**Background**

We sell baby toys through supermarkets and online shops. Parents ask for one toy that a baby can hold, shake and press, and that grows from a rattle into a first piano. We need a robot-shaped musical baby toy for use indoors, from about six months.

**Goals**

- Five piano keys, four sound buttons, a bead rattle, a squeaker and nine lamps.
- Off and two play modes, chosen by hand, and adjustable volume.
- The squeaker works with the toy switched off.
- A push of 3 N at the middle of any key or electric button gives a sound. The squeaker may take 10 N.
- A baby can hold it with one hand at either side. Between play it stands by itself.
- 10 hours of mixed play from three AA cells (IEC LR6, up to 14.5 × 50.5 mm).

**Constraints**

- 100,000 a year.
- Factory cost of at most 6 US dollars, without cells.
- At most 320 mm high, 250 mm wide and 85 mm deep, to suit the shelf box. At most 550 g with cells.
- Toy safety rules for children under 36 months apply. The toy takes 90 N at either hand hold, outward or fore and aft, and 90 N rearward at the top of the head. It survives drops from 850 mm. After all this, nothing that fits a cylinder 31.7 mm across may come off.
- The cells can be reached only with a tool.
- The maker is a plastics toy factory. It has no gas-injection equipment, and its line workers assemble by hand with screwdrivers, so pieces should go in from one side.

The designer's answer:

**What a baby does to it**

Three cases size the structure.

- Head: 90 N rearward, 64 mm above the cheek line, acts about 103 mm above the neck's joint. That is 9.3 N·m.
- Hand hold: 90 N at the grip, shared by its two ends.
- Drop: 0.54 kg × 9.81 × 0.85 m = 4.5 J, on any corner.

Everything moves by hand, so the finger forces replace motor torques.

**Decisions**

1. **Separate head and belly, each of two shells.** One pair of shells for the whole robot would need a cavity over 260 mm long, and would put the piano and the rattle on one crowded bench. Two units can be built side by side. All four shells have 2 mm walls and are parted on one upright plane, with a 1.5 mm lip and screws from behind. The body's are ABS, the head's PC/ABS.

2. **An oval neck that hooks in.** A round neck could be twisted on its wires. The head ends in an oval spigot, 48 × 22 mm with a 2.5 mm wall. Its flange reaches under a 3 mm deck in the body, and closing the body traps it without screws. As a closed oval it would see 9,270 N·mm / 1,340 mm³ = 7 MPa. It is split and held by its flange, so the local peak is higher: about 34 MPa by estimate. Three ribs in each half and 0.8 mm root radii are there for that. So is the head's plastic: ABS yields at about 42 MPa, only 42 / 34 = 1.2 times as much, but PC/ABS at about 54 MPa, which gives 54 / 34 = 1.6.

3. **Cells flat and low in the back.** A triangular bundle of three cells is 14.5 + 12.6 = 27.1 mm deep. The rear shell is only 23 mm deep, so in the same place the bundle would run into the belly's electronics. Side by side they need a well of 58.4 × 45.6 mm. It is centred 55.5 mm above the floor, which keeps the mass low. The door hooks in with three tabs and closes with two captive M3 screws in metal inserts.

4. **Silicone domes for all push contacts.** Fourteen push switches would be fourteen pieces to buy, place and solder. Five mats of three kinds carry all fourteen domes, and each dome is both spring and contact. This choice follows from the cost aim. A dome snaps at 0.65 N and closes after 1.3 − 0.3 = 1.0 mm.

5. **Keys that bend instead of pivoting.** Hinge pins would add pieces that can work loose. Each key has a tail 1 mm thick and 8 mm wide, clamped between a rail and a bar.
   - The key swings 3.4°, which gives 23.5 × tan 3.4° = 1.4 mm at the dome. Contact needs 1.0 mm.
   - The shortest free tail is about 6.4 mm. Its mean strain is 1 × 0.059 / (2 × 6.4) = 0.46 %. The peak at the clamp is higher, so fatigue is to be tested.
   - Neighbours stand 0.6 mm apart. Fins guide each tip within about 0.2 mm a side, so two keys cannot rub.
   - A rib under the tip lands on the main board and ends the travel. The bar runs on under the heels and takes hard pushes there.

6. **A star on three domes.** The star-shaped button is lit, so its lamp takes the middle. One dome beside the lamp would miss pushes on the far points. Three domes at 9 mm radius serve all five points, and a middle push needs 3 × 0.65 = 2.0 N. Studs at 19 mm radius land on the board.

7. **A squeaker that runs on air.** An electric one would be silent when switched off. A cap with 7 mm of travel squeezes a bellows of 21.2 mm mean inner diameter: π/4 × 21.2² × 7 = 2.5 mL a stroke, blown through a reed. The bellows also returns the cap.

8. **Beads locked in twice.** The beads are 3.7 mm across, so one opened joint would be a choking hazard. A clear cover is welded to a tray, and its flange also lies 1.7 mm under the screwed light ring. If the weld fails, the cover can rise only about 0.2 mm.

9. **Hollow handles from two halves.** A solid 9.6 mm rod cools slowly and sinks, and the factory cannot core it with gas. Two welded half-tubes leave a 5.6 mm bore. For 90 N fore or aft, 45 N × 34 mm / 77 mm³ = 20 MPa of bending at the upper socket, with some twist on top. Each end finishes in an eye round the boss of a body screw, so a pull does not rest on friction. Turned over, each half serves the other side, so two kinds of half make both handles.

10. **Soft antennae.** They hit the floor first in a fall on the head. Translucent TPU bends and comes back. A flange sits in a pocket of the collar, and a square shank stops twisting.

**Lamps, sound and wires**

Six lamps light the belly ring, one the star and two the antennae. A three-position slide switch on a small face board gives off and two modes. A 40 mm, 8 ohm speaker sits on a glued rim outside all grille slots, and a foam pad presses it there. The main board lies behind the keys, and its back carries the pads of two volume buttons. The belly board lies behind the buttons.

The supply runs through a 0.5 A resettable fuse, the switch and a diode that blocks reversed cells. Of these only the switch is in the model yet; the sound chip is missing too. Eight wires pass the neck, six go to the face board, and two each to the speaker, each antenna and the cells. All join the boards through keyed plugs. The battery lead has a loop, so the open rear shell can lie beside the body.

**How each family is made**

- Shells, keys, rail, bar, slider knob, caps, soles, door, tray, handles and grips: injection-moulded, which 100,000 a year justifies. The two head shells are PC/ABS, which costs more and needs drying and a hotter mould; the rest are ABS. Most walls and ribs have 0.6 to 1.5° of draft. The body shells need one slide under each foot.
- Star and light ring: translucent ABS. Bead cover: clear ABS. Beads: polystyrene.
- Antennae: moulded TPU, with a slide for the lamp's bore.
- Mats: pressed silicone, with carbon pills moulded in.
- Bellows: blown LDPE. Only its outside, which the mould forms, has to fit.
- Cell contacts: brass from a progressive die, 400,000 a year. Springs: coiled steel wire.
- Boards: FR4, 1.6 mm, lacquered after soldering, with contact pads, sockets and the slide switch masked.
- Bought: speaker, switch, lamps, plugs, reed, carbon pills, foam, inserts, retaining washers and screws. One thread-forming size, 2.6 mm, comes in two lengths: 19 of 8 mm and 14 of 12 mm.

**Order of assembly**

1. Close the beads in between tray and cover and weld the two. Weld the handles, then the grips round them. Pull the mats' tails through their lacquered boards.
2. Lay the head front face down. Add speaker, star, slider and face board, then rail, keys and bar, then main board, antennae and plugs.
3. Put the volume buttons in the head rear, lower the face onto it, turn the head over and drive six screws.
4. Lay the body front face down. Add light ring, bead chamber, squeaker cap, buttons, belly board and bellows.
5. Fit inserts, reed and cell contacts in the body rear. Lay in the neck and the handle eyes, plug in the leads, close the body and drive eight screws.
6. Screw on the soles, fit the cells, hook in the door, drive its two screws and test every sound.

For service, the soles come off first, since each is screwed to both body shells. Then the body opens and frees the head.

**Check against the brief**

- Functions: met in the pieces drawn; the sounds await the chip. Five keys, four buttons, rattle, squeaker, nine lamps, two modes and volume.
- Squeaker with the toy off: met, since it has no contact.
- Size: met, at about 281 × 218.5 × 73 mm of 320 × 250 × 85 mm.
- Mass: about 466 g of pieces, 3 × 23 = 69 g of cells and 5 g of wire, circuit parts and lacquer make 540 g. That is only 10 g within 550 g; to be weighed.
- 3 N push: buttons 0.65 N, star 2.0 N, keys about 1.1 N at the middle; to be tested. Keys get stiffer toward the hinge, with about 2.5 N at the middle of the lower third.
- Squeaker, 10 N: about 7 N by estimate; to be tested.
- 10 hours: to be tested. Full volume draws 1.1 W / 4.5 V = 0.24 A. With 2 Ah from the cells, the mean must stay under 0.2 A. Full volume throughout would give only about 8 hours, so the mean of mixed play must be worked out, and sound or lamps turned down if it is too high.
- One-hand hold at either side: not shown. Each grip is 40 mm long and about 16 × 14 mm thick, with about 16 mm clear to the body; to be checked against the hands of six-month-olds.
- Standing: met at rest. A push of only 5.3 N × 29 mm / 250 mm = 0.6 N at a key's tip tips it backward, so it must be held or laid down for playing. Resisting even a 1.1 N key press would take heels 1.1 × 235 / 5.3 = 49 mm long. With the 42 mm toes that makes 91 mm, which breaks the depth limit.
- 90 N on a handle: about 20 MPa of bending in the tube, fore and aft. Outward it is 90 × 88.5 / 4 / 77 = 26 MPa if the ends turn freely. ABS yields at about 42 MPa, but the twist and the 2.75 mm peg holes at the grip must still be worked out. The shell seam may open about 0.5 mm; to be tested.
- 90 N on the head: about 34 MPa by estimate, where the head's PC/ABS yields at 1.6 times as much; to be tested first. The body's ABS deck takes the same moment and needs its own sum before release.
- Drop, loose pieces and toy safety rules: to be tested, above all the antennae and the welds. A baby will also suck the head, and PC/ABS can give off traces of bisphenol A, which toy rules can limit at this age; the grade chosen is to be tested for it.
- Cells behind a tool: met, by two screws. A hard pull may lift the middle of the door's lower edge by about 1.5 mm, too little for a 14.3 mm cell.
- 100,000 a year: moulded, pressed, blown and stamped pieces suit it, but the output isn't shown. Mould cavities and hand time, with 35 screws a toy, are to be planned.
- Cost: not costed, so the 6 dollars stay open until pieces, moulds and labour are added up. The dome mats, the shared handle halves and the single diameter of thread-forming screw serve it.
- Pieces in from one side: met for both front shells; missed for the body rear, whose cell contacts go in from outside, for the head, which is turned over for its screws, and for the soles, which go on from below. Question for the buyer: may the line work on these three from a second side, at a few seconds more a toy?
- The gaps round the keys are open, so the toy is not proof against dribble. Wet tracks can short and grow hot, so all three boards get a coat of lacquer, at some cost in labour. The contact pads, sockets and slide switch stay bare, so a wetted toy is still to be tested for heat.

design.py (build123d, millimetres) builds the pieces and their assembly, and ends with product, the parts list, where each made piece names the folder of its shop programs. Its other words: bodies: what moves as one, the first standing still; joins: how the copies of a body hold; joints: a tree, each at 0 in the pose drawn; holds_by: the pair that keeps a setting, or hand, or load; stops: copies that meet at the end of a range; springs: their two ends; cables: drawn only; order: each copy with the way it comes from, and how far; show: about six seconds of the product at work; bends: pressed aside as the other moves; limbs: a latch, tab or flap that bends as part of its piece; yearly: how many are made in a year; spec: the ratings, loads, sizes and flows of such a product; turn: leaves its place by turning. Part 1 of 3:

FILE: design.py
"""Robot-shaped musical baby toy: five piano keys, four sound buttons, bead rattle, squeaker and nine lamps, on three AA cells.

Pieces are drawn as they lie in the mould: X to the right, Y up the toy, Z out of the parting plane.
Head sizes count from the line through the cheeks, body sizes from the middle of the belly ring.
"""
import math
from bisect import bisect
from functools import cache
from itertools import accumulate

from build123d import *

# ---- All mouldings
WALL, RIB, CAP_WALL = 2, 1.2, 1.5
DRAFT, FINE, SKIN_DRAFT = 1, 0.6, 1.5  # degrees: walls; ribs and bores; outer skin
GAP, PLAY = 0.3, 0.15  # round moving caps; round fixed pieces
LIP_H, LIP_IN, REBATE_IN = 1.5, 1.1, 1  # lip of the rear shells and its rebate, from the outside
RELIEF, RECESS, PANEL_EDGE, BEVEL = 0.9, 0.5, 1.3, 40  # raised panels, shallow recesses, and their soft edges
PAST, TALL = 5, 45  # how far forms run past the parting, and past every skin
HEAD_Z, BELLY_Z = 195, 95.5  # heights above the floor
PRESS, STAR_PRESS = 1.5, 2  # travel of the buttons, and of the star
BOARD_T = 1.6

# ---- Ultrasonic welds. Each ridge is drawn as moulded, so it stands in the piece that it melts into
RIDGE_W, RIDGE_H = 0.5, 0.4  # the energy director
TONGUE_W, TONGUE_H, FLASH_GAP = 1, 0.6, 0.1  # the tongue that carries it and locates the piece; the room beside it takes the melt

# ---- Thread-forming screws 2.6 and their bosses
SCREW_D, SCREW_L, LONG_SCREW_L, SCREW_HEAD_D, SCREW_HEAD_H = 2.6, 8, 12, 4.9, 2.16
PILOT_D, CLEAR_D, BOSS_D, WELL_D = 2.1, 3, 5.4, 5.6
TIP_ROOM = 0.6  # under the tips of the tray's screws, which reach to the wall

# ---- Head: right halves of the outlines, from top to bottom
SKULL = [(0, 72.2), (17, 71.3), (34.5, 68), (49.5, 61.5), (57.5, 53.5), (61, 45), (62, 37), (61, 28.5), (57.5, 20), (48, 9.5), (28, 3), (0, 1)]
SKULL_MID, SKULL_DEPTH = 37, 17
MUZZLE = [(0, 28), (20, 25.5), (39, 17), (52, 4), (56, -8), (54, -18.5), (47, -25.2), (38, -29.2), (20, -33.5), (0, -35)]
MUZZLE_MID, MUZZLE_DEPTH = -4, 22
CHEEK_X, CHEEK_R, CHEEK_DEPTH, CHEEK_EDGE, CHEEK_BLEND = 40.7, 25, 24.5, 5.5, 3
HEAD_FULL = 4  # fullness of the sections: 2 would be an ellipse
HEAD_SCREWS = [(24, 62.7), (52.8, 27.3), (20, -24.5)]  # and their mirror images
BROW = [(-15, 9.5), (-15, 17.3), ((0, 20.5), (15, 17.3)), (15, 9.5)]  # shallow panel over the slider

# ---- Neck
NECK_W, NECK_DEPTH, NECK_BLEND = 78.4, 33, 3
SEAM_Y, SEAM_R, SEAM_GAP = -36, 160, 0.1  # the seam is an arc that follows the chin
SPIGOT, SPIGOT_WALL, NECK_FLANGE = (24, 11), 2.5, (26.4, 14.2)  # the oval spigot and its flange: half width and half depth
DECK_T, NECK_END, NECK_ROOT = 3, SEAM_Y - 6.5, 0.8  # the body's deck, the flange's underside, and the radius at both roots
NECK_RIBS, NECK_RIB_T, NECK_RIB_Z = (-10, 0, 10), 1.4, 4.5  # they tie flange, spigot and chin, and leave the wires their way

# ---- Antennae
COLLAR_AT, COLLAR_TILT, COLLAR_D, COLLAR_FLARE, COLLAR_L = (44.2, 69.2), 20, 14.4, 10, 10
BALL_D, BALL_REACH, ANTENNA_STEM_D, ANTENNA_WAIST = 16.8, 9, 9, 1.5
ANTENNA_FLANGE_D, ANTENNA_FLANGE_END, ANTENNA_SHANK = 11.8, 6.2, 8  # the flange fills the collar; the square shank under it can't be twisted off its wires
ANTENNA_END = ANTENNA_FLANGE_END + PLAY + WALL
ANTENNA_MOUTH_D, ANTENNA_BORE, ANTENNA_BORE_END, ANTENNA_LED_Y = 4.2, 2.75, 13.5, -7  # grips a 3 mm LED inside the collar, where nothing bends

# ---- Keys
KEY_PITCH, KEY_TOP, KEY_CORNER, KEY_CUSP, KEY_PROUD, KEY_EDGE = 19.9, 56, 8, 51, 1.4, 2
KEY_ENDS = [(23.6, 24, 23.6), (23.6, 21.6, 23), (23, 25.3, 23.6)]  # lower end of the middle, inner and outer keys: inner side, middle, outer side
KEY_BACK, TAIL_T, TAIL_W, HINGE_Y, HINGE_L = 6, 1, 8, 19.5, 8
KEY_FOOT_W, RAIL_W, RAIL_T, RAIL_SEAT = 17, 6, 2.4, 0.8  # the rail is seated so deep on its two bosses
KEY_PEG_X, KEY_PEG_D, PEG_PLAY = 6, 2, 0.05  # two pegs hold each foot square
KEY_GUIDE_L, KEY_GUIDE_Z = 1.8, 3.2  # the fins that guide each lip
BED_END, BED_DROP = 26.5, 0.45  # the key bar runs on under the keys' heels, and falls away as they swing
RAIL_Y = HINGE_Y - HINGE_L / 2 - RAIL_W / 2
KEY_LIP_W, KEY_LIP_L, KEY_SWING, KEY_DOME_Y = 8, 2.5, 3.4, 43
KEY_REACH = 0.4  # room for the tip, which moves up as it swings
KEY_X = [k * KEY_PITCH for k in range(-2, 3)]

# ---- Grille, from the middle of the left cheek
GRILLE_R, SLOT_W = 19, 1
GRILLE_SLOTS = [((0, 0), 18.1, 139, 179), ((0, 0), 18.1, 196, 226), ((0, 0), 18.1, 62, 78), ((0, 0), 18.1, 22, 47), ((0, 0), 18.1, 334, 354),
                ((0, 0), 12, 42, 82), ((0, 0), 12, 150, 178), ((1.7, -2.5), 6, 160, 318)]  # middle, radius, from, to
GRILLE_BUMPS = [(-9.7, 13.2, 5, 5, 0, 2.2), (0.3, 16.3, 5.2, 4.7, 0, 2.2), (-7.7, 6.3, 5.8, 2.2, -22, 1.5), (-1.2, 8.8, 4.6, 2.3, 75, 1.6),
                (14.2, 2.7, 8.2, 5, -5, 2.3), (11.8, -6.3, 6.6, 4.5, -50, 1.9), (-14.1, -4.1, 6, 3.8, -15, 2.1), (-9.1, -14.9, 5, 4.7, 50, 2.2),
                (-2.8, -11.5, 3.4, 2.9, 80, 1.5), (-2.3, -18, 3.6, 1.1, -10, 0.9), (4.6, -11, 5.8, 1.4, 8, 0.9), (-12.3, -9.4, 2.6, 1.1, -60, 0.9),
                (-10.2, -8.6, 2, 0.8, -60, 0.7), (10.6, 10.6, 2, 0.8, -45, 0.6)]  # x, y, half length, half width, angle, height
GRILLE_CLOUD = [(2.5, 2, 4.6), (-3.5, 2.2, 2.6)]  # x, y, radius

# ---- Ornaments of the chin
ORNAMENT_H = 0.7
CHIN_STARS = [(15, -17.3, 2.8, 10), (3.5, -26.7, 2.4, -15), (13.7, -25.8, 4.3, 12)]  # x, y, radius, angle
SLIDER_MARKS = [(-8, -7.3, 2.5, 5), (1, -7.6, 2.2, 25)]
SLIDER_DOT = (9.7, -7.4, 0.6)
COMETS = [[(-9.3, -11.3), ((0, -12.5), (9, -12.2)), ((10.6, -14), (9.3, -15.6)), ((0, -15.5), (-9.7, -12.5))],
          [(-4.2, -16.3), ((1, -18.2), (6.2, -19.4)), ((7.4, -21.3), (5.3, -22.5)), ((0, -20.3), (-4.8, -17.4))]]
CHIN_CLOUDS = [(-8.5, -24.8, 3.6), (-15.5, -26.2, 2.7), (-26.5, -25, 2)]
CARROT = [(-16.5, -20.6, 8.2, 4.7, 32, 2.2), (-8.3, -16.8, 2.6, 1.2, 45, 1.1), (-6.6, -19.4, 3, 1.2, -8, 1.1)]
CARROT_CREASES, CREASE_W, CREASE_DEPTH = [(-4.2, -1), (-1.2, 1), (1.4, -1), (4.4, 1)], 0.6, 0.25  # place along the carrot, and side

# ---- Star
STAR_TIP, STAR_VALLEY, STAR_ROUND, STAR_TURN = 23.2, 15.3, 6, 29  # corners before they are rounded
STAR_TOP, STAR_CROWN, STAR_EDGE = 27.5, 75, 1.8
STAR_DOME_R, STAR_DOME_TURN, STAR_STOP_R = 9, 53, 19  # three domes, and a stop under each point

# ---- Slider and its switch
SLIDER_Y, KNOB_D, KNOB_TOP, SLIDER_STEP = 2, 9.9, 25, 3
SLIDER_PLATE, SLIDER_SEAT = (24, 13), 19.5
SWITCH_L, SWITCH_W, SWITCH_H, LEVER = 16, 6.6, 5, (3, 2.4, 4)
SWITCH_PINS, SWITCH_PIN_HOLE = [-4.5, -1.5, 1.5, 4.5], 1

# ---- Speaker
SPEAKER_D, SPEAKER_H, SPEAKER_RIM, SPEAKER_RIM_H = 40, 5.5, 2.6, 0.7
SPEAKER_TRAY, SPEAKER_FLOOR, SPEAKER_CUP, SPEAKER_VENT = 3, 32.6, 17, 3.5
SPEAKER_SEAT, SPEAKER_SEAT_R, SPEAKER_TURN, SPEAKER_LUGS = 21.5, 18.8, 98, [0, 90, 180, 270]  # the seat runs outside all slots of the grille
FOAM_D, FOAM_T, FOAM_SQUEEZE = 10, 3, 1  # between the magnet and a post of the head rear

# ---- Keymats: silicone of 40 Shore A. A dome snaps at 0.65 N, and closes its contact after 1 mm at 0.45 N
MAT_T, DOME_H, DOME_BASE_D, DOME_TOP_D, DOME_MOUTH_D, DOME_RISE, DOME_WEB = 1, 5.5, 10.8, 4.4, 7.6, 1.1, 0.5
PILL_D, PILL_T, PILL_GAP, PRELOAD = 3.5, 0.5, 1.3, 0.3  # domes and bellows are so much longer than their room
MAT_TAIL_D, MAT_TAIL_L, MAT_BARB_D, MAT_HOLE_D, MAT_EAR_D = 1.8, 7.5, 2.6, 1.9, 4.6  # tapered tails, pulled through the board until their barbs catch
KEY_MAT_TAILS = [(KEY_PITCH / 2, -2), (1.5 * KEY_PITCH, 5.5)]  # and their mirror images
PAIR_TAIL, STAR_TAIL_R, STAR_MAT_D, STAR_MAT_HOLE_D = 7, 7.5, 21, 6.4
STOP_D, STOP_H = 2.2, 1  # the caps land on the board with these, beside the mats
STEM_W, STEM_T = 4.4, 1.1

# ---- Volume buttons in the back of the head
VOLUME_Y, VOLUME_W, VOLUME_L, VOLUME_LEAD_IN = 52, 11, 15, 0.5
FLANGE_W, FLANGE_T = 1.2, 1.5  # of all buttons

# ---- Boards: front faces, outlines, screws, and sockets (x, y, ways)
MAIN_Z, FACE_Z, BELLY_BOARD_Z = 2.5, 11.4, 4
MAIN_OUTLINE = [(4, 66), (8, 62), (17, 62), (21, 58), (44, 58), (57, 45), (57, 37), (49, 31), (49, 21)]
MAIN_SCREWS, MAIN_PROPS = [(-53.3, 41), (53.3, 41), (0, 62.3)], [(-30, 54), (30, 54), (0, 38), (-44, 23.5), (-4, 23), (22, 23.5), (38, 23.5)]
MAIN_SOCKETS = {"neck": (8, 28, 8), "face": (-14, 28, 6), "speaker": (-36, 28, 2), "left lamp": (-43, 41, 2), "right lamp": (43, 41, 2)}
FACE_OUTLINE = [(-22, 8.5), (25, 8.5), (30, 18.5), ((62.2, 0), (26.3, -16)), (-22, -16)]  # round under the whole star
FACE_SCREWS, FACE_PROPS, FACE_SOCKET = [(-17.5, -8.5), (19, -12)], [(CHEEK_X - 14, 5), (CHEEK_X + 14, 5), (CHEEK_X, -15)], (2, -9, 6)
BELLY_OUTLINE = [(14, 42), (36, 19), (62, 19), (70, 8), (70, -14), (59, -39), (22, -40)]
BELLY_SCREWS, BELLY_PROPS = [(50, 14), (27, -35.5)], [(60, -15), (19, 0)]
BELLY_SOCKETS = {"neck": (0, 36, 8), "battery": (39, 8, 2)}
BOARD_HOLE_D, BOARD_CORNER = 3, 2
PH_PITCH, PH_BODY, PH_PLUG = 2, (6, 5, 6.6), (3.8, 3.3, 6.9)  # JST PH: length beyond the outer pins, width, height
PH_FLOOR, PH_GRIP = 1.7, 0.06
LED_PITCH, LED_LEAD, LED_HOLE = 2.54, 0.5, 0.9
RING_LAMP_R, RING_LAMPS = 25.5, 6

# ---- Body
BODY = [(0, 64), (20, 62.3), (39, 58), (53.5, 50.2), (65.5, 37.5), (72, 24), (75.5, 6), (75.5, -13), (73.5, -34), (69.5, -53), (62.5, -68.5), (51, -80), (35, -86.8), (18, -90), (0, -91)]
BODY_MID, BODY_DEPTH, BODY_FULL = -12, 23, 3.7
BODY_SCREWS = [(30, 51), (12, -77)]  # beside the neck and between the feet; four more go through the handles' eyes
CHEST_EDGE, CHEST_ARCH = [(85, 24), (34, 11)], 35.7
NAME_PLATE = [(-19.3, 39.3), (-23.3, 50.6), ((0, 54.3), (23.3, 50.6)), (19.3, 39.3)]
STUD_AT, STUD_D, STUD_H = (43.3, 38), 10.4, 3
BAR_X, BAR_Y, BAR_L, BAR_W = (38, 48), 24.8, 12.6, 1.6
PANEL = [(37, 8.7), (72, 16.5), ((70.5, -16), (56.5, -50.5)), (27.5, -24.5), ((34.3, -9.5), (37, 8.7))]
PANEL_CORNERS = [5, 8, 8, 4]
APRON = [(-15, -32.3), ((0, -35.8), (15, -32.3)), (23.2, -49.5), (15, -95), (-15, -95), (-23.2, -49.5)]
VENTS, VENT_W = [(-45.7, 30), (-56.2, 25.4), (-66.8, 17)], 1.4  # height and length
RIVET_Y, RIVET_D, RIVET_DOME_D, RIVET_H = -78.3, 9.4, 7, 1.6

# ---- Belly buttons: the window is two circles and their tangents
BUTTON_R, BUTTON_L, BUTTON_PROUD, BUTTON_EDGE = (7.6, 8.8), 16, 2.2, 1.6
BUTTON_AT = {"upper": ((53.9, -2), -2.5), "lower": ((47.5, -24.5), -29)}

# ---- Light ring, bead chamber and squeaker
RING_R, RING_EDGE_Z, RING_TOP, TRAY_Z = 30.3, 23.6, 25, 21.5
RING_EAR_R, RING_EAR_Z, RING_EAR_W, RING_EARS = 36, 12, 9, [60, 120, 240, 300]
TRAY_R, TRAY_ARM_T, TRAY_GUSSET = 22, 2.5, (6, 7)  # the tray's arms lie behind the ring's ears, under the same screws
CHAMBER_R, COVER_TOP, COVER_EDGE, COVER_BORE_R = 19, 30.5, 3.4, 10.5
COVER_FLANGE_R, COVER_WELDS = 22.5, (11.4, 20.4)  # the flange is caught under the light ring; radii of the two welds
BEAD_D, BEAD_STEP = 3.7, 12.6
CAP_D, CAP_TOP, CAP_GROOVES, CAP_GROOVE_W, CAP_TRAVEL = 19.6, 31.5, (3.3, 7.2), 1.5, 7
CAP_FLANGE_D = 33
BELLOWS_D, BELLOWS_ROOT_D, BELLOWS_FOLDS, BELLOWS_PITCH, BELLOWS_T = 28, 16, 5, 4.8, 0.4  # 2.5 mL a stroke
BELLOWS_NOSE, BELLOWS_NECK = (15.4, 2.5), (15, 4)  # diameter and length
REED_D, REED_L, REED_SHANK, REED_SEAT, REED_VENT_D = 7.4, 10, 4, 16, 2  # the reed is pressed into the body rear

# ---- Handles and grips
HANDLE_AT, HANDLE_HEADING, HANDLE_BENDS = (67.3, 44.7), 8, [(28, 88), (186, 13), (25, 82)]  # radius and angle
ROD_D, SOCKET_D, SOCKET_L, SOCKET_EDGE = 9.6, 15.4, 19, 2.2
ROD_BORE, ROD_RIB, ROD_IN = 5.6, 7, 11.5  # the rod runs so far into its socket, and bears in the mouth and in a rib
EYE_IN, EYE_D, EYE_T, SOCKET_WEB_X = 17, 11, 5, 1.8  # it ends in a flat eye on the boss of a body screw, which two webs tie to the mouth
GRIP_AT, GRIP_ENDS, GRIP_DEPTH, GRIP_ROUND = (101.2, 1.4), (-19, 21), 7, 5.6
GRIP_ROWS = [(-22, -6.3, 7), (-15, -7.7, 7.8), (-8.5, -8.4, 8), (-3.5, -7.8, 7.9), (1, -7.3, 7.6), (5.5, -8.5, 7.3), (10, -9.8, 6.8), (16, -9.8, 5.7), (24, -8.9, 3.6)]  # y, inner x, outer x
GRIP_MARKS, GRIP_MARK_D = [(-0.3, 12), (1.4, 0.8), (1.2, -10.5)], 7.8
GRIP_PLAY, GRIP_PEG_D, GRIP_PINS, GRIP_PIN_D = 0.2, 2.6, [(-7.7, 11), (-6.6, -9)], 1.4
GRIP_PEG_Z, GRIP_WELD_R = 3, 5.4

# ---- Feet
FOOT_X, FOOT_W, FOOT_H, TOE_L, HEEL_L, SOLE_H, SOLE_EDGE = 44.8, 51.4, 29, 41.5, 30.5, 5, 1.6
FOOT_FULL, FOOT_RISE = 2.3, 2.5  # fullness seen from above, and from the front
FOOT_Y = SOLE_H - BELLY_Z
BAND_H, BAND_TOE_H, BAND_TOE_W, BAND_DIP = 5.3, 7.7, 17, 1.7
TOE_STUD_PITCH, TOE_STUD_D, TOE_STUD_Y, TOE_STUD_H = 7, 4.8, 3.2, 1.3
TOE_SCREW, HEEL_SCREW, SOLE_BOSS_H, SOLE_PILOT_L = 29, 22, 1, 18

# ---- Battery well for three AA cells, IEC LR6, in the body rear
CELL_D, CELL_L, CELL_PIP, CELL_PITCH, WELL_Y, DOOR_SEAT = 14.3, 50.3, (5.1, 1.2), 15.2, -40, 18.8
CONTACT_T, CONTACT_W, CONTACT_H, CONTACT_PIP, CONTACT_PLAY = 0.4, 12.4, 13, (2.2, 1), 0.05
TAG_W, TAG_LEG, TAG_EYE, TAG_EYE_D, PILOT_HOLE_D = 3, 3.2, 1.3, 1.2, 1.5  # each plate's tag is folded under the floor; the eye takes the wire
SPRING_D, SPRING_WIRE, SPRING_L, SPRING_FREE = 5.4, 0.5, 6.2, 11.5
WELL_L = CELL_L + SPRING_L + CONTACT_PIP[1] + 2 * (CONTACT_T + CONTACT_PLAY)
WELL_W, WELL_FLOOR, WELL_WALL = 3 * CELL_PITCH, 4, 1.6
CELL_Z = WELL_FLOOR + CELL_D / 2
DOOR_T, DOOR_RIM, DOOR_SCREW_AT, DOOR_CUP_D, DOOR_CUP_Z, DOOR_SCREW_L, DOOR_NOTCH_D = 2.4, 2, (37.5, -14), 9.6, 16.2, 12, 6
DOOR_EAR, DOOR_SWING = (6, 16), 25  # each ear: how far it reaches past its screw, and how high it starts; the door is hooked in at that angle
DOOR_TABS, DOOR_TAB = (-20, 0, 20), (11, 3, 1.8)  # under the shell, along the upper edge: width, length, thickness
DOOR_RIBS = [(0.5 * CELL_PITCH, 4.5), (-0.5 * CELL_PITCH, 4.5), (1 - WELL_W / 2, 3)]  # place and depth
INSERT_D, INSERT_L, INSERT_SEAT, KEEPER, KEEPER_Z = 4, 4, 9.5, (5.5, 0.5), 12  # heat-set M3 insert; the washer that keeps the screw in the door
WIRE_D = 1


# ================================================================ Sketches and forms that many features share
def tan(degrees):
    return math.tan(math.radians(degrees))


def polar(r, degrees, about=(0, 0)):
    return (about[0] + r * math.cos(math.radians(degrees)), about[1] + r * math.sin(math.radians(degrees)))


def both(points):
    """The points and their mirror images."""
    return [(side * x, y) for x, y in points for side in (-1, 1)]


def outline(steps, radius=0):
    """A closed outline: a point is reached by a line, a pair (via, to) by an arc. One radius for all corners, or one for each."""
    ends = [s[1] if isinstance(s[0], tuple) else s for s in steps]
    with BuildSketch() as sketch:
        with BuildLine():
            for start, step, end in zip(ends, steps[1:] + steps[:1], ends[1:] + ends[:1]):
                if isinstance(step[0], tuple):
                    ThreePointArc(start, *step)
                elif start != end:
                    Line(start, end)
        make_face()
        for corner, r in zip(ends, radius if isinstance(radius, list) else [radius] * len(ends)):
            if r:
                fillet(sketch.vertices().sort_by_distance(corner)[0], r)
    return sketch.face() if sketch.face().normal_at().Z > 0 else -sketch.face()


def symmetric(half, radius=0):
    return outline(half + [(-x, y) for x, y in half[::-1]], radius)


def oblong(length, width, radius=0, at=(0, 0), angle=0):
    """A rectangle; with half its width as the radius, a slot."""
    with BuildSketch() as sketch:
        with Locations(at):
            if radius >= width / 2:
                SlotOverall(length, width, rotation=angle)
            elif radius:
                RectangleRounded(length, width, radius, rotation=angle)
            else:
                Rectangle(length, width, rotation=angle)
    return sketch.face()


def disc(x, y, r):
    return Face(Wire.make_circle(r, Plane((x, y, 0))))


def discs(circles):
    """Circles (x, y, radius), run together."""
    with BuildSketch() as sketch:
        for x, y, r in circles:
            with Locations((x, y)):
                Circle(r)
    return sketch.faces()


def grown(face, by):
    return Face(face.outer_wire().offset_2d(by, Kind.INTERSECTION)) if by else face


def tapered(face, z0, z1, draft=FINE, grow=0):
    """The outline, grown by grow, from z0 to z1. It narrows toward z1 by the draft, or widens if that is negative."""
    if draft < 0:
        return tapered(face, z1, z0, -draft, grow - abs(z1 - z0) * tan(draft))
    start = Pos(Z=z0) * grown(face, grow)
    with BuildPart() as prism:
        extrude(start if start.normal_at().Z * (z1 - z0) > 0 else -start, abs(z1 - z0), taper=draft)
    return prism.part


def post(d, z0, z1, draft=FINE, at=(0, 0)):
    """A round post or pin of diameter d at z0. It narrows toward z1 by the draft, or widens if that is negative."""
    base, length = Plane((*at, z0), x_dir=(0, 1, 0), z_dir=(0, 0, z1 - z0)), abs(z1 - z0)
    return Solid.make_cone(d / 2, d / 2 - length * tan(draft), length, base) if draft else Solid.make_cylinder(d / 2, length, base)


def turned(points, radius=0, plane=Plane.XZ):
    """A profile (radius, height), revolved about the upward axis of its plane."""
    with BuildPart() as part:
        revolve(plane * outline(points, radius), Axis(plane.origin, plane.y_dir))
    return part.part


def contour(half, grow=0, size=1, mid=0, z=0, start=0):
    """A smooth symmetric outline through its right half, moved out by grow and then scaled about (0, mid)."""
    ring = [Vector(p) for p in half] + [Vector(-x, y) for x, y in half[-2:0:-1]]
    ring, points = ring[start:] + ring[:start], []
    for a, p, b in zip(ring[-1:] + ring, ring, ring[1:] + ring[:1]):
        along = ((p - a).normalized() * (b - p).length + (b - p).normalized() * (p - a).length).normalized()
        points.append(((p.X - along.Y * grow) * size, mid + (p.Y + along.X * grow - mid) * size, z))
    run = [0, *accumulate((b - a).length for a, b in zip(ring, ring[1:] + ring[:1]))]
    return Face(Wire([Edge.make_spline(points, periodic=True, parameters=run)]))


def pillow(half, mid, depth, full, grow=0, start=0):
    """A cushion on that outline: contours at even steps up a superellipse, lofted."""
    reach, fine = (max(x for x, y in half) + (half[0][1] - half[-1][1]) / 2) / 2, [(1, -PAST)]
    for k in range(800):
        size = (1 + tan(k / 10) ** full) ** (-1 / full)
        fine.append((size, (depth + grow) * tan(k / 10) * size))
    fine = [(size * (1 - z * tan(SKIN_DRAFT) / reach), z) for size, z in fine]
    run = [0, *accumulate(math.hypot((a[0] - b[0]) * reach, a[1] - b[1]) for a, b in zip(fine, fine[1:]))]
    sections = []
    for step in range(22):
        i = bisect(run, s := run[-1] * step / 21.01) - 1
        size, z = (u + (v - u) * (s - run[i]) / (run[i + 1] - run[i]) for u, v in zip(fine[i], fine[i + 1]))
        sections.append(contour(half, grow, size, mid, z, start))
    with BuildPart() as part:
        loft(sections)
    return part.part


def surface(form, x, y):
    """The form's outermost point over (x, y), as a plane that touches it."""
    point, normal = max(form.find_intersection_points(Axis((x, y, 0), (0, 0, 1))), key=lambda hit: hit[0].Z)
    return Plane(point, x_dir=Vector(0, 1, 0).cross(normal), z_dir=normal)


def rim(part, flat):
    """The edges where a prism's sides meet the skin that cuts it off; flat is the height of its other end."""
    sides = [f for f in part.faces() if f.geom_type in (GeomType.PLANE, GeomType.CYLINDER, GeomType.CONE) and abs(f.normal_at().Z) < 0.1]
    return list({e for f in sides for e in f.edges() if abs((e @ 0.5).Z - flat) > 0.5 and abs((e % 0.5).Z) < 0.99})


def creases(part, *kinds):
    """The edges where faces of those kinds meet a lofted skin."""
    skin = part.faces().filter_by(GeomType.BSPLINE).edges()
    return [e for f in part.faces() if f.geom_type in kinds for e in f.edges() if e in skin]


def raised(face, form, edge=PANEL_EDGE):
    """What lies of the form within the outline: a panel whose top follows the skin."""
    with BuildPart() as panel:
        extrude(Pos(Z=-LIP_H) * face, TALL, dir=(0, 0, 1))
        add(form, mode=Mode.INTERSECT)
        fillet(rim(panel.part, -LIP_H), edge)
        split(bisect_by=Plane.XY)
    return panel.part


def sunk(face, floor):
    """The cutter of a recess whose floor follows the skin."""
    with BuildPart() as cutter:
        extrude(Pos(Z=PAST) * face, TALL - PAST, dir=(0, 0, 1))
        add(floor, mode=Mode.SUBTRACT)
        fillet(rim(cutter.part, TALL), PANEL_EDGE)
    return cutter.part


def badge(face, form, h, root=0.6):
    """A small flat ornament with bevelled sides, laid on the form; with a negative h, the cutter of a sunk one."""
    middle = face.center()
    with BuildPart() as part:
        loft([Pos(-middle.X, -middle.Y, z) * grown(face, by) for z, by in ((-math.copysign(root, h), (root + abs(h)) * tan(BEVEL)), (h, 0))], ruled=True)
    return surface(form, middle.X, middle.Y) * part.part


def stud(d, h, root=0):
    """A round-headed stud, h high on Z = 0. It runs on a little below, and then so much further as a cone."""
    r = (d * d / 4 + h * h) / (2 * h)
    edge = math.degrees(math.asin(max((r - h - 0.7) / r, 0.1)))
    rim = polar(r, edge, (0, h - r))
    return turned([(0, rim[1] - root), (rim[0] + root * tan(BEVEL / 2), rim[1] - root), rim, (polar(r, (edge + 90) / 2, (0, h - r)), (0, h))])


def bump(length, width, angle, h):
    """An oval swelling, h high on Z = 0, with its root below."""
    return Rot(Z=angle) * stud(2 * width, h, 1.5 * h).transform_geometry(Matrix([[length / width, 0, 0, 0], [0, 1, 0, 0], [0, 0, 1, 0], [0, 0, 0, 1]]))


def star_outline(tip, valley, turn, radius, at=(0, 0)):
    return outline([polar(valley if k % 2 else tip, turn + 36 * k, at) for k in range(10)], [radius, STAR_ROUND] * 5 if radius == STAR_ROUND else [radius, 0] * 5)


def stem(z0, z1, at=(0, 0), rocker=0, width=STEM_W):
    """The cross-shaped stem that presses a dome. On a key that tilts, the arm along Y stands back by rocker."""
    with BuildPart() as cross:
        for angle, back in ((0, 0), (90, rocker)):
            add(tapered(oblong(width, STEM_T, at=at, angle=angle), z0 + back, z1, -FINE))
    return cross.part


def stops(places):
    """The studs under a cap's flange that end its travel."""
    return [post(STOP_D, 0, -STOP_H, DRAFT, p) for p in places]


def ridge(x, base=0):
    """The section of an energy director that hangs under a weld face, so far below the parting."""
    return [(x - RIDGE_W / 2, -base), (x, -base - RIDGE_H), (x + RIDGE_W / 2, -base)]


def tongue(x):
    """The section of a weld tongue with its energy director."""
    a, b = x - TONGUE_W / 2, x + TONGUE_W / 2
    lean = TONGUE_H * tan(3 * DRAFT)
    return [(a, 0), (a + lean, -TONGUE_H), *ridge(x, TONGUE_H), (b - lean, -TONGUE_H), (b, 0)]


def pilots(room, places, least=0):
    """Pilot holes (x, y, z of the boss's end), cored down to the wall and to z = least, and their lead-ins."""
    floors = [min(surface(room, *polar(PILOT_D / 2, a, p)).origin.Z for a in (0, 90, 180, 270)) for p in places]
    holes = [post(PILOT_D, z - 0.1, max(floor - 0.1, z + SCREW_L - 1, least), 0.5, (x, y)) for (x, y, z), floor in zip(places, floors)]
    return holes + [post(CLEAR_D, z - 0.1, z + 0.5, 45, (x, y)) for x, y, z in places]


def bosses(places):
    return [post(BOSS_D, z, TALL, -FINE, (x, y)) for x, y, z in places]


def screw_wells(places, grow=0):
    """The sunk screw seats of a rear shell (x, y, z of the tube's end)."""
    return [post(WELL_D + 2 * grow, z + WALL - grow, TALL, -FINE, (x, y)) for x, y, z in places]


def screw_tubes(places):
    return [post(WELL_D + 2 * RIB, z, TALL, -FINE, (x, y)) for x, y, z in places]


def screw_holes(places):
    return [post(CLEAR_D, z - 1, z + 2 * WALL, 0, (x, y)) for x, y, z in places]


def seam(depth, draft):
    """All that lies above the neck's seam, or above an arc so much deeper, in the head's frame."""
    return post(2 * (SEAM_R + depth + PAST * tan(draft)), -PAST, TALL, draft, (0, SEAM_Y + SEAM_R))


def oval(size, y0, y1, grow=0):
    """An upright oval prism; size is its half width and half depth."""
    with BuildPart() as prism:
        with BuildSketch(Plane.XZ.offset(-y1)):
            Ellipse(size[1] + grow, size[0] + grow, rotation=90)
        extrude(amount=y1 - y0)
    return prism.part


def neck_oval(y0, y1, grow):
    return oval((NECK_W / 2, NECK_DEPTH / 2), y0, y1, grow)


# ================================================================ Head
COLLARS = [Pos(side * COLLAR_AT[0], COLLAR_AT[1]) * Rot(Z=-side * COLLAR_TILT) for side in (-1, 1)]
ABOUT_Y = Plane((0, 0, 0), x_dir=(0, 0, -1), z_dir=(1, 0, 0))  # profiles about Y start on the side that is cut away
HEAD_WELLS = [(*p, 0) for p in both(HEAD_SCREWS)]
HEAD_BOSSES = [*HEAD_WELLS, *((*p, MAIN_Z) for p in MAIN_SCREWS), *((*p, FACE_Z) for p in FACE_SCREWS), *((x, RAIL_Y, KEY_BACK + TAIL_T + RAIL_T - RAIL_SEAT) for x in KEY_X[1::2])]
STAR_BACK, VOLUME_BACK, KEY_BAR_T = FACE_Z + STAR_PRESS + STOP_H, BOARD_T - MAIN_Z + PRESS + STOP_H, KEY_BACK - MAIN_Z - PLAY
KEY_PEGS = [(x + side * KEY_PEG_X, 0) for x in KEY_X for side in (-1, 1)]
PAIR_PITCH = math.dist(BUTTON_AT["upper"][0], BUTTON_AT["lower"][0])  # one kind of mat serves the belly and the volume buttons
VOLUME_AT = both([(PAIR_PITCH / 2, VOLUME_Y)])
STAR_DOMES = [Rot(Z=STAR_DOME_TURN + a) * Pos(STAR_DOME_R) * Rot(Z=-90) for a in (0, 120, 240)]


@cache
def skull(grow=0):
    return pillow(SKULL, SKULL_MID, SKULL_DEPTH, HEAD_FULL, grow, start=len(SKULL) - 1)


@cache
def muzzle(grow=0):
    return pillow(MUZZLE, MUZZLE_MID, MUZZLE_DEPTH, HEAD_FULL, grow, start=3)


def cheek(grow):
    r, top = CHEEK_R + grow, CHEEK_DEPTH + grow
    return turned([(0, -PAST), (r + PAST * tan(SKIN_DRAFT), -PAST), (r - top * tan(SKIN_DRAFT), top), (0, top)], [0, 0, CHEEK_EDGE + grow, 0])


def collar(grow):
    r = COLLAR_D / 2 + grow
    return turned([(0, -COLLAR_L), (r + COLLAR_L * tan(COLLAR_FLARE), -COLLAR_L), (r, grow - r * tan(DRAFT)), (0, grow)], [0, 0, max(1.5 + grow, 0), 0], ABOUT_Y)


def neck_groove(play=0):
    """The groove round the spigot that takes the body's deck; with play, the deck's own edge."""
    with BuildPart() as groove:
        add(seam(DECK_T + SEAM_GAP + play, -FINE))
        add(seam(-SEAM_GAP - play, DRAFT), mode=Mode.SUBTRACT)
        add(tapered(oblong(2 * NECK_W, 24, at=(0, SEAM_Y)), -PAST, NECK_DEPTH, 0), mode=Mode.INTERSECT)
        add(oval(SPIGOT, NECK_END, SEAM_Y + 8, play), mode=Mode.SUBTRACT)
        roots = [e for f in groove.faces().filter_by(GeomType.EXTRUSION) for e in f.edges() if e.geom_type != GeomType.LINE and e.length > SPIGOT[1]]
        chamfer(roots, NECK_ROOT) if play else fillet(roots, NECK_ROOT)
    return groove.part


def neck_ribs():
    return [tapered(oblong(NECK_RIB_T, 16, at=(x, NECK_END + 8)), NECK_RIB_Z, TALL, -FINE) for x in NECK_RIBS]


@cache
def head_form(grow=0):
    """Skull, muzzle, cheeks, antenna collars and the top of the neck as one body; with a negative grow, the room inside."""
    with BuildPart() as neck:
        add(neck_oval(SEAM_Y - WALL, MUZZLE_MID - 12, grow))
        add(seam(grow - SEAM_GAP, DRAFT), mode=Mode.INTERSECT)
    with BuildPart() as form:
        add(muzzle(grow))
        add([Pos(side * CHEEK_X) * Rot(Z=90 + side * 80) * cheek(grow) for side in (-1, 1)])
        if not grow:
            split(bisect_by=Plane.XY.offset(-WALL))
            fillet(creases(form.part, GeomType.CONE, GeomType.TORUS), CHEEK_BLEND)
        add(neck.part)
        add(skull(grow))
        add([place * collar(grow) for place in COLLARS])
        split(bisect_by=Plane.XY.offset(-2 * LIP_H if grow else 0))
    return form.part


def head_lip(inset, gap):
    """The outline of the lip or its rebate, broken at the neck and the collars."""
    with BuildSketch() as lip:
        add([contour(SKULL, -inset, mid=SKULL_MID, start=len(SKULL) - 1), contour(MUZZLE, -inset, start=3)], mode=Mode.ADD)
        add(discs([(side * CHEEK_X, 0, CHEEK_R - inset) for side in (-1, 1)]))
        add(oblong(NECK_W + 2 * gap, 24, at=(0, SEAM_Y)), mode=Mode.SUBTRACT)
        add([place * oblong(COLLAR_D + 2 * gap, 2 * COLLAR_L) for place in COLLARS], mode=Mode.SUBTRACT)
    return lip.face()


@cache
def head_skin():
    """What both halves share outside: the form, and the spigot whose flange hooks under the body's deck."""
    with BuildPart() as flange:
        add(oval(NECK_FLANGE, NECK_END, SEAM_Y + 4))
        add(tapered(oblong(NECK_W, 24, at=(0, NECK_END + 12)), 0, NECK_DEPTH, DRAFT), mode=Mode.INTERSECT)
        add(seam(-WALL / 2, DRAFT), mode=Mode.SUBTRACT)
        add(neck_groove(), mode=Mode.SUBTRACT)
    with BuildPart() as skin:
        add(head_form())
        add(flange.part)
    return skin.part


def seat(d, depth=2 * WALL):
    """The bore through the wall of a collar or socket."""
    return turned([(0, -depth), (d / 2 + PLAY, -depth), (d / 2 + PLAY, WALL), (0, WALL)], 0, ABOUT_Y)


def antenna_flange(grow=0):
    """The antenna's flange, or the pocket for it."""
    r, top, low = ANTENNA_FLANGE_D / 2 + grow, grow - WALL - PLAY, -ANTENNA_FLANGE_END - grow
    return [(r + (top - low) * tan(COLLAR_FLARE), low), (r, top)]


def head_room():
    """The room in a half of the head, with the neck's ribs and the pockets, ribs and bores that hold the antennae."""
    (r0, y0), (r1, y1) = antenna_flange(PLAY)
    pocket = turned([(0, y0), (r0, y0), (r1, y1), (0, y1)], 0, ABOUT_Y)
    rib = tapered(oblong(COLLAR_D + WALL, WALL, at=(0, y0 - WALL / 2)), 0, TALL, -FINE, -0.05)
    notch = tapered(oblong(ANTENNA_SHANK - 0.2, 2 * WALL, at=(0, y0 - WALL / 2)), -1, ANTENNA_SHANK / 2 + PLAY, FINE, 0.05)  # grips the soft shank
    with BuildPart() as room:
        add(head_form(-WALL))
        add([place * rib for place in COLLARS], mode=Mode.SUBTRACT)
        add([place * cut for place in COLLARS for cut in (pocket, notch, seat(ANTENNA_STEM_D))])
        add(oval(SPIGOT, NECK_END - WALL, SEAM_Y + 8, -SPIGOT_WALL))
        add(neck_ribs(), mode=Mode.SUBTRACT)
    return room.part


def key_outline(k, top=KEY_TOP):
    """The place of key k (-2 to 2) in the window, about its own middle."""
    left, middle, right = KEY_ENDS[abs(k)][::1 if k >= 0 else -1]
    w = KEY_PITCH / 2
    return outline([(-w, top), (-w, left), ((0, middle), (w, right)), (w, top)], [KEY_CORNER, 0, 0, KEY_CORNER])


def key_window():
    with BuildSketch() as window:
        for k, x in enumerate(KEY_X, -2):
            add(Pos(x) * key_outline(k))
        add(oblong(4 * KEY_PITCH, KEY_CORNER, at=(0, KEY_CUSP - KEY_CORNER / 2)))
    return window.face()


def star(z0, z1, grow):
    """A drafted prism on the star's window, which has its size at the cheek's face."""
    return tapered(star_outline(STAR_TIP, STAR_VALLEY, STAR_TURN, STAR_ROUND), z0, z1, FINE, grow + (CHEEK_DEPTH - z0) * tan(FINE))


def grille_slots():
    with BuildSketch() as slots:
        for about, r, a, b in GRILLE_SLOTS:
            SlotArc(Edge.make_three_point_arc(*(polar(r, t, about) for t in (a, (a + b) / 2, b))), SLOT_W)
    return slots.faces()


def carrot(length, width, angle, h):
    """A swelling with creases that run in from both sides."""
    with BuildPart() as grooves:
        add([tapered(oblong(CREASE_W, width, at=(x, side * 0.65 * width)), h, 0.3, 2 * DRAFT) for x, side in CARROT_CREASES])
        add(Pos(Z=-CREASE_DEPTH) * bump(length, width, 0, h), mode=Mode.SUBTRACT)
    with BuildPart() as root:
        add(bump(length, width, 0, h))
        add(grooves.part, mode=Mode.SUBTRACT)
    return Rot(Z=angle) * root.part


def make_head_front():
    left, right, field = Pos(-CHEEK_X), Pos(CHEEK_X), CHEEK_DEPTH - RECESS
    with BuildPart() as room:  # bosses, ribs and seats are left standing in the room
        add(head_room())
        add(bosses(HEAD_BOSSES), mode=Mode.SUBTRACT)
        add(right * tapered(star_outline(STAR_TIP, STAR_VALLEY, STAR_TURN, STAR_ROUND), STAR_BACK + FLANGE_T, TALL, -FINE, RIB), mode=Mode.SUBTRACT)
        add(tapered(oblong(4 * KEY_PITCH + KEY_LIP_W + RIB, RIB, at=(0, KEY_TOP + 0.5 + RIB / 2)), KEY_BACK + FLANGE_T, TALL, -FINE), mode=Mode.SUBTRACT)
        for x, y in both([(KEY_LIP_W / 2 + 0.2 + RIB / 2, KEY_TOP + 0.6 + KEY_GUIDE_L / 2)]):
            add([tapered(oblong(RIB, KEY_GUIDE_L, at=(key + x, y)), KEY_GUIDE_Z, TALL, -FINE) for key in KEY_X], mode=Mode.SUBTRACT)
        run = SLIDER_PLATE[0] + 2 * SLIDER_STEP
        add(tapered(oblong(run, SLIDER_PLATE[1] + RIB, at=(0, SLIDER_Y)), SLIDER_SEAT, TALL, -DRAFT), mode=Mode.SUBTRACT)
        for side in (-1, 1):
            add(tapered(oblong(run - 12, RIB, at=(0, SLIDER_Y + side * (SLIDER_PLATE[1] + RIB + 2 * PLAY + 0.1) / 2)), SLIDER_SEAT - 2.5, TALL, -DRAFT), mode=Mode.SUBTRACT)
        add(left * turned([(SPEAKER_SEAT_R, SPEAKER_SEAT), (CHEEK_R - 1, SPEAKER_SEAT), (CHEEK_R - 1, TALL), (SPEAKER_SEAT_R, TALL)]), mode=Mode.SUBTRACT)
        add([left * tapered(oblong(3, RIB, at=polar(SPEAKER_D / 2 + PLAY + 1.5, a), angle=a), SPEAKER_SEAT - 2, CHEEK_DEPTH, 0) for a in SPEAKER_LUGS], mode=Mode.SUBTRACT)
    with BuildPart() as head:
        add(head_skin())
        # grille: a sunk field with arc slots, bridged by the ornaments
        add(left * post(2 * GRILLE_R - RECESS, field, CHEEK_DEPTH + 1, -BEVEL), mode=Mode.SUBTRACT)
        extrude([left * Pos(Z=CHEEK_DEPTH - 2 * WALL) * f for f in grille_slots()], 3 * WALL, dir=(0, 0, 1), mode=Mode.SUBTRACT)
        for x, y, r in GRILLE_CLOUD:
            add(left * post(2 * r + ORNAMENT_H, field, field + ORNAMENT_H, BEVEL, (x, y)))
        for x, y, *size in GRILLE_BUMPS:
            add(left * Pos(x, y, field) * bump(*size))
        # brow, slider marks, comets, stars, clouds and the carrot rocket
        add(sunk(outline(BROW, [2] * 4), muzzle(-RECESS)), mode=Mode.SUBTRACT)
        marks = [star_outline(r * 1.2, r * 0.72, 90 + a, r / 5, (x, y)) for x, y, r, a in SLIDER_MARKS]
        add([badge(mark, muzzle(), -RECESS) for mark in (*marks, disc(*SLIDER_DOT))], mode=Mode.SUBTRACT)
        stars = [star_outline(r * 1.2, r * 0.75, 90 + a, r / 5, (x, y)) for x, y, r, a in CHIN_STARS]
        for ornament in (*stars, *(outline(comet, [0.4, 1, 1, 0.4]) for comet in COMETS), *(disc(*c) for c in CHIN_CLOUDS)):
            add(badge(ornament, muzzle(), ORNAMENT_H, 1))
        for k, (x, y, *size) in enumerate(CARROT):
            add(surface(muzzle(), x, y) * (bump if k else carrot)(*size))
        add(room.part, mode=Mode.SUBTRACT)
        # windows
        extrude(Pos(Z=KEY_BACK + 3) * key_window(), TALL, dir=(0, 0, 1), mode=Mode.SUBTRACT)
        add(right * star(STAR_BACK, TALL, 0), mode=Mode.SUBTRACT)
        add(tapered(oblong(KNOB_D + 2 * SLIDER_STEP + 2 * GAP, KNOB_D + 2 * GAP, KNOB_D + 2 * GAP, (0, SLIDER_Y)), SLIDER_SEAT - 1, TALL, FINE, 0.05), mode=Mode.SUBTRACT)
        add(pilots(head_form(-WALL), HEAD_BOSSES), mode=Mode.SUBTRACT)
        with BuildPart(mode=Mode.PRIVATE) as rebate:
            extrude(Pos(Z=-1) * head_lip(REBATE_IN, 0.5), LIP_H + PLAY + 1, dir=(0, 0, 1))
            add([post(BOSS_D + 1, -2, TALL, 0, p) for p in both(HEAD_SCREWS)], mode=Mode.SUBTRACT)
        add(rebate.part, mode=Mode.SUBTRACT)
    return head.part


def volume_outline(at=(0, 0)):
    return oblong(VOLUME_L, VOLUME_W, VOLUME_W, at, 90)


def make_head_rear():
    mouth = VOLUME_BACK + FLANGE_T
    with BuildPart() as room:
        add(head_room())
        add(screw_tubes(HEAD_WELLS), mode=Mode.SUBTRACT)
        add([tapered(volume_outline(p), mouth, TALL, -FINE, GAP + RIB) for p in VOLUME_AT], mode=Mode.SUBTRACT)
        add([stem(BOARD_T - MAIN_Z + PLAY, TALL, (-x, y)) for x, y in MAIN_PROPS], mode=Mode.SUBTRACT)
    with BuildPart() as head:
        add(head_skin())
        extrude(head_lip(LIP_IN, 1), LIP_H, dir=(0, 0, -1))
        add(room.part, mode=Mode.SUBTRACT)
        add([stem(BOARD_T - FACE_Z + PLAY, CHEEK_DEPTH - WALL / 2, (-x, y)) for x, y in FACE_PROPS])  # they back the face board under the star
        add(stem(SPEAKER_H + FOAM_T - FOAM_SQUEEZE - SPEAKER_SEAT, CHEEK_DEPTH - WALL / 2, (CHEEK_X, 0), width=FOAM_D - 1))  # presses the speaker on its seat
        add([*screw_wells(HEAD_WELLS), *screw_holes(HEAD_WELLS)], mode=Mode.SUBTRACT)
        for p in VOLUME_AT:
            add(tapered(volume_outline(p), VOLUME_BACK, TALL, FINE, GAP), mode=Mode.SUBTRACT)
            add(tapered(volume_outline(p), mouth - 0.1, mouth + 2 * VOLUME_LEAD_IN + 0.1, 27, GAP + VOLUME_LEAD_IN), mode=Mode.SUBTRACT)
    return head.part


def key_cap(k, inset):
    """The body of key k, or its hollow; the origin is under the hinge."""
    home = Pos(-k * KEY_PITCH, -HINGE_Y, -KEY_BACK)
    with BuildPart() as cap:
        add(tapered(Pos(0, -HINGE_Y) * key_outline(k, KEY_TOP - KEY_REACH), 0, SKULL_DEPTH, FINE, -GAP - inset))
        add(home * skull(KEY_PROUD - inset), mode=Mode.INTERSECT)
        fillet(rim(cap.part, 0), KEY_EDGE - inset)
    return cap.part


def make_key(k):
    tip = KEY_TOP - HINGE_Y
    stop = (tip - KEY_REACH - GAP - 0.1) * tan(KEY_SWING)
    with BuildPart() as hollow:
        add(key_cap(k, CAP_WALL))
        add(stem(MAIN_Z + DOME_H - KEY_BACK, TALL, (0, KEY_DOME_Y - HINGE_Y), GAP), mode=Mode.SUBTRACT)
    with BuildPart() as key:
        add(key_cap(k, 0))
        with BuildSketch():  # the tail is the hinge, and its foot is clamped
            with Locations((0, -HINGE_L / 2)):
                Rectangle(TAIL_W, HINGE_L / 2 + KEY_ENDS[abs(k)][1] - HINGE_Y + 1.4, align=(Align.CENTER, Align.MIN))
            with Locations((0, RAIL_Y - HINGE_Y)):
                RectangleRounded(KEY_FOOT_W, RAIL_W, 1)
                with GridLocations(2 * KEY_PEG_X, 0, 2, 1):
                    Circle(KEY_PEG_D / 2 + PEG_PLAY, mode=Mode.SUBTRACT)
                if k % 2:
                    Circle(CLEAR_D / 2, mode=Mode.SUBTRACT)
        extrude(amount=TAIL_T)
        add(tapered(oblong(KEY_LIP_W, KEY_LIP_L + CAP_WALL, at=(0, tip + (KEY_LIP_L - CAP_WALL) / 2)), 0, FLANGE_T, 0))  # the lip keeps it in
        add(tapered(oblong(KEY_LIP_W - 1, RIB, at=(0, tip - KEY_REACH - GAP - RIB / 2 - 0.1)), 0, MAIN_Z - KEY_BACK + stop, 0))  # under the end wall; meets the board at full travel
        add(hollow.part, mode=Mode.SUBTRACT)
    return key.part


def rail_seats(grow=0):
    """The rail's seats on its bosses: a round one, and one with play along the rail."""
    d = BOSS_D + 2 * (PEG_PLAY + grow)
    shapes = [disc(KEY_X[1], 0, d / 2), oblong(d + 2 * GAP, d, d, (KEY_X[3], 0))]
    return [tapered(shape, RAIL_T - RAIL_SEAT - grow, RAIL_T + 1, -DRAFT) for shape in shapes]

def make_key_rail():
    with BuildPart() as rail:
        with BuildSketch():
            RectangleRounded(4 * KEY_PITCH + KEY_FOOT_W, RAIL_W, 1)
            with Locations(*[(x, 0) for x in KEY_X[1::2]]):
                RectangleRounded(BOSS_D + 2 * CAP_WALL, RAIL_W + WALL, 1.5)
                Circle(CLEAR_D / 2, mode=Mode.SUBTRACT)
        extrude(amount=RAIL_T)
        add([post(KEY_PEG_D, 0, -TAIL_T - WALL, FINE, p) for p in KEY_PEGS])  # through the keys' feet into the bar
        chamfer(rail.edges().group_by(Axis.Z)[0], 0.4)
        add(rail_seats(), mode=Mode.SUBTRACT)
    return rail.part


def make_key_bar():
    """Clamps the tails. Its bed takes a hard push on a key's heel through the board to the props, so that no tail is overbent."""
    length, low, high = 4 * KEY_PITCH + KEY_FOOT_W, -RAIL_W / 2, BED_END - RAIL_Y
    with BuildPart() as bar:
        add(tapered(oblong(length, high - low, 1, (0, (high + low) / 2)), 0, KEY_BAR_T, DRAFT))
        bed = [(RAIL_W / 2, 0), (HINGE_Y - RAIL_Y, -0.04), (high, -BED_DROP), (high + 1, -BED_DROP), (high + 1, 1), (RAIL_W / 2, 1)]
        extrude(Pos(Z=KEY_BAR_T) * (Plane.YZ * outline(bed)), length, both=True, mode=Mode.SUBTRACT)
        add([post(CLEAR_D, 0, 2 * KEY_BAR_T, -DRAFT, (x, 0)) for x in KEY_X[1::2]], mode=Mode.SUBTRACT)
        add([post(KEY_PEG_D + 2 * PLAY, 0, 2 * KEY_BAR_T, -DRAFT, p) for p in KEY_PEGS], mode=Mode.SUBTRACT)
    return bar.part


def star_cap(inset):
    with BuildPart() as cap:
        add(star(STAR_BACK, TALL, -GAP - inset))
        with Locations(Location((0, 0, STAR_TOP - STAR_CROWN), (90, 0, 0))):
            Sphere(STAR_CROWN - inset, mode=Mode.INTERSECT)
        fillet(cap.faces().filter_by(GeomType.SPHERE).edges(), max(STAR_EDGE - inset, 0.4))
    return Pos(Z=-STAR_BACK) * cap.part


def make_star():
    with BuildPart() as hollow:
        add(star_cap(CAP_WALL))
        add([place * stem(FACE_Z + DOME_H - STAR_BACK, TALL) for place in STAR_DOMES], mode=Mode.SUBTRACT)
    with BuildPart() as lens:
        add(star_cap(0))
        add(tapered(star_outline(STAR_TIP, STAR_VALLEY, STAR_TURN, STAR_ROUND), 0, FLANGE_T, 0, FLANGE_W))
        add(hollow.part, mode=Mode.SUBTRACT)
        add(stops([polar(STAR_STOP_R, STAR_TURN + 72 * k) for k in range(5)]))
    return lens.part


def make_slider_knob():
    top, fork = KNOB_TOP - SLIDER_SEAT, FACE_Z + SWITCH_H - SLIDER_SEAT + GAP + 0.1
    with BuildPart() as knob:
        add(post(KNOB_D, 0, top, DRAFT))
        fillet(knob.edges().sort_by(Axis.Z)[-1], 1.4)
        with BuildSketch():  # covers the slot in every position
            RectangleRounded(*SLIDER_PLATE, 2)
        extrude(amount=-CAP_WALL)
        add(tapered(oblong(LEVER[0] + 2 * CAP_WALL, LEVER[1] + 2 * CAP_WALL, 1), -CAP_WALL, fork, 0))  # the socket for the switch's lever
        add(tapered(oblong(LEVER[0], LEVER[1]), fork, top - CAP_WALL, FINE, PLAY), mode=Mode.SUBTRACT)
    return knob.part


def volume_cap(inset):
    with BuildPart() as cap:
        add(tapered(volume_outline(), 0, SKULL_DEPTH + 1 - VOLUME_BACK - inset, FINE, -inset))
        fillet(cap.edges().group_by(Axis.Z)[-1], 2 - inset)
    return cap.part


def make_volume_button():
    with BuildPart() as button:
        add(volume_cap(0))
        add(tapered(volume_outline(), 0, FLANGE_T, 0, FLANGE_W))
        add(volume_cap(CAP_WALL), mode=Mode.SUBTRACT)
        add(stem(DOME_H - PRESS - STOP_H, SKULL_DEPTH + 1 - VOLUME_BACK - CAP_WALL / 2))
        add(stops([(0, side * (VOLUME_L / 2 - 0.2)) for side in (-1, 1)]))
    return button.part


def antenna_bore(beyond=0):
    """The seat of the lamp, and the way for its light up into the ball."""
    shoulder, r = ANTENNA_LED_Y + 1, ANTENNA_BORE / 2
    top = r - (ANTENNA_BORE_END - shoulder) * tan(FINE)
    return turned([(0, -ANTENNA_END - beyond), (ANTENNA_MOUTH_D / 2 + 0.05, -ANTENNA_END - beyond), (ANTENNA_MOUTH_D / 2, shoulder), (r, shoulder), (top, ANTENNA_BORE_END), (0, ANTENNA_BORE_END)],
                  [0, 0, 0, 0, 1, 0], ABOUT_Y)


def make_antenna():
    """One piece of TPU, 95 Shore A, about Y from the collar's face. In a fall it bends over and comes back."""
    r, stem_r = BALL_D / 2, ANTENNA_STEM_D / 2
    waist, (low, top) = BALL_REACH - math.sqrt(r * r - stem_r * stem_r), antenna_flange()
    with BuildPart() as antenna:
        add(turned([(0, low[1]), low, top, (stem_r, top[1]), (stem_r, waist), ((r, BALL_REACH), (0, BALL_REACH + r))], [0, 0, 0, PLAY, ANTENNA_WAIST, 0], ABOUT_Y))
        with BuildSketch(Plane.XZ.offset(ANTENNA_FLANGE_END)):
            RectangleRounded(ANTENNA_SHANK, ANTENNA_SHANK, 0.6)
        extrude(amount=ANTENNA_END - ANTENNA_FLANGE_END)
        add(antenna_bore(1), mode=Mode.SUBTRACT)
    return antenna.part


# Each mat: its domes, whose Y points along their vents, and its tails.
KEY_MAT = [Pos(x) for x in KEY_X], both(KEY_MAT_TAILS)
PAIR_MAT = [Pos(*p) for p in both([(PAIR_PITCH / 2, 0)])], both([(PAIR_PITCH / 2 + PAIR_TAIL, 0)])
STAR_MAT = STAR_DOMES, [polar(STAR_TAIL_R, STAR_DOME_TURN + a) for a in (60, 180, 300)]


def dome_hollows(domes):
    """The hollow under each dome, round the boss that carries its pill, and the groove that lets its air out."""
    mouth, top, boss, roof = DOME_MOUTH_D / 2, DOME_TOP_D / 2, PILL_D / 2 + 0.1, MAT_T + DOME_RISE
    hollow = turned([(0, 0), (mouth, 0), (mouth, MAT_T), (top, roof), (boss, roof), (boss, PILL_GAP + PILL_T), (0, PILL_GAP + PILL_T)])
    vent = tapered(oblong(1, DOME_BASE_D / 2, at=(0, DOME_BASE_D / 2)), 0, 0.3, 0)
    return [place * form for place in domes for form in (hollow, vent)]


def keymat(base, domes, tails):
    """A sheet of domes, the springs of keys and buttons: each cone snaps through, and its pill bridges the pads."""
    mouth, top, shank = DOME_MOUTH_D / 2, DOME_TOP_D / 2, MAT_TAIL_D / 2
    slope = math.atan2(DOME_RISE, mouth - top)
    dome = turned([(0, MAT_T), (mouth + DOME_WEB / math.sin(slope), MAT_T), (top, MAT_T + DOME_RISE + DOME_WEB / math.cos(slope)), (top, DOME_H + PRELOAD), (0, DOME_H + PRELOAD)])
    tail = turned([(0, 0), (0, -MAT_TAIL_L), (0.5, -MAT_TAIL_L), (0.6, -BOARD_T - 2.5), (MAT_BARB_D / 2, -BOARD_T), (shank, -BOARD_T), (shank, 0)])
    with BuildPart() as mat:
        with BuildSketch():
            add(base)
            with Locations(*tails):
                Circle(MAT_EAR_D / 2)
        extrude(amount=MAT_T)
        add([place * dome for place in domes])
        add(dome_hollows(domes), mode=Mode.SUBTRACT)
        add([Pos(*p) * tail for p in tails])
    return mat.part


def make_key_mat():
    return keymat(oblong(4 * KEY_PITCH + DOME_BASE_D, DOME_BASE_D, DOME_BASE_D), *KEY_MAT)


def make_button_mat():
    return keymat(oblong(PAIR_PITCH + DOME_BASE_D + 1, DOME_BASE_D, DOME_BASE_D), *PAIR_MAT)


def make_star_mat():
    with BuildSketch() as base:
        Circle(STAR_MAT_D / 2)
        with Locations(*STAR_DOMES):
            Circle(DOME_BASE_D / 2)
        Circle(STAR_MAT_HOLE_D / 2, mode=Mode.SUBTRACT)  # for the lamp
    return keymat(base.face(), *STAR_MAT)


# ================================================================ Body
TO_HEAD = Pos(0, HEAD_Z - BELLY_Z)
BUTTONS = {(side, row): Pos(side * x, y) * Rot(Z=angle if side > 0 else 180 - angle) for side in (-1, 1) for row, ((x, y), angle) in BUTTON_AT.items()}
BUTTON_BACK = BELLY_BOARD_Z + PRESS + STOP_H
CAP_BACK = BELLY_BOARD_Z + CAP_TRAVEL
BELLOWS_BACK = CAP_BACK - BELLOWS_FOLDS * BELLOWS_PITCH + PRELOAD


@cache
def handle_path():
    """The middle line of the right handle, from the upper socket to the lower one."""
    with BuildLine() as path:
        point, heading = HANDLE_AT, HANDLE_HEADING
        for radius, angle in HANDLE_BENDS:
            point, heading = JernArc(point, polar(1, heading), radius, -angle) @ 1, heading - angle
    return Wire(path.edges())


def sockets(side=1):
    """The two sockets of one side; Y points out of each."""
    ends = [(HANDLE_AT, HANDLE_HEADING), (tuple(handle_path() @ 1)[:2], HANDLE_HEADING - sum(a for r, a in HANDLE_BENDS) + 180)]
    return [Pos(side * x, y) * Rot(Z=side * (heading - 90)) for (x, y), heading in ends]


EYES = [tuple((place * Pos(0, -EYE_IN)).position)[:2] for side in (-1, 1) for place in sockets(side)]
EYE_Z = EYE_T / 2 + 0.1  # where the shells meet an eye
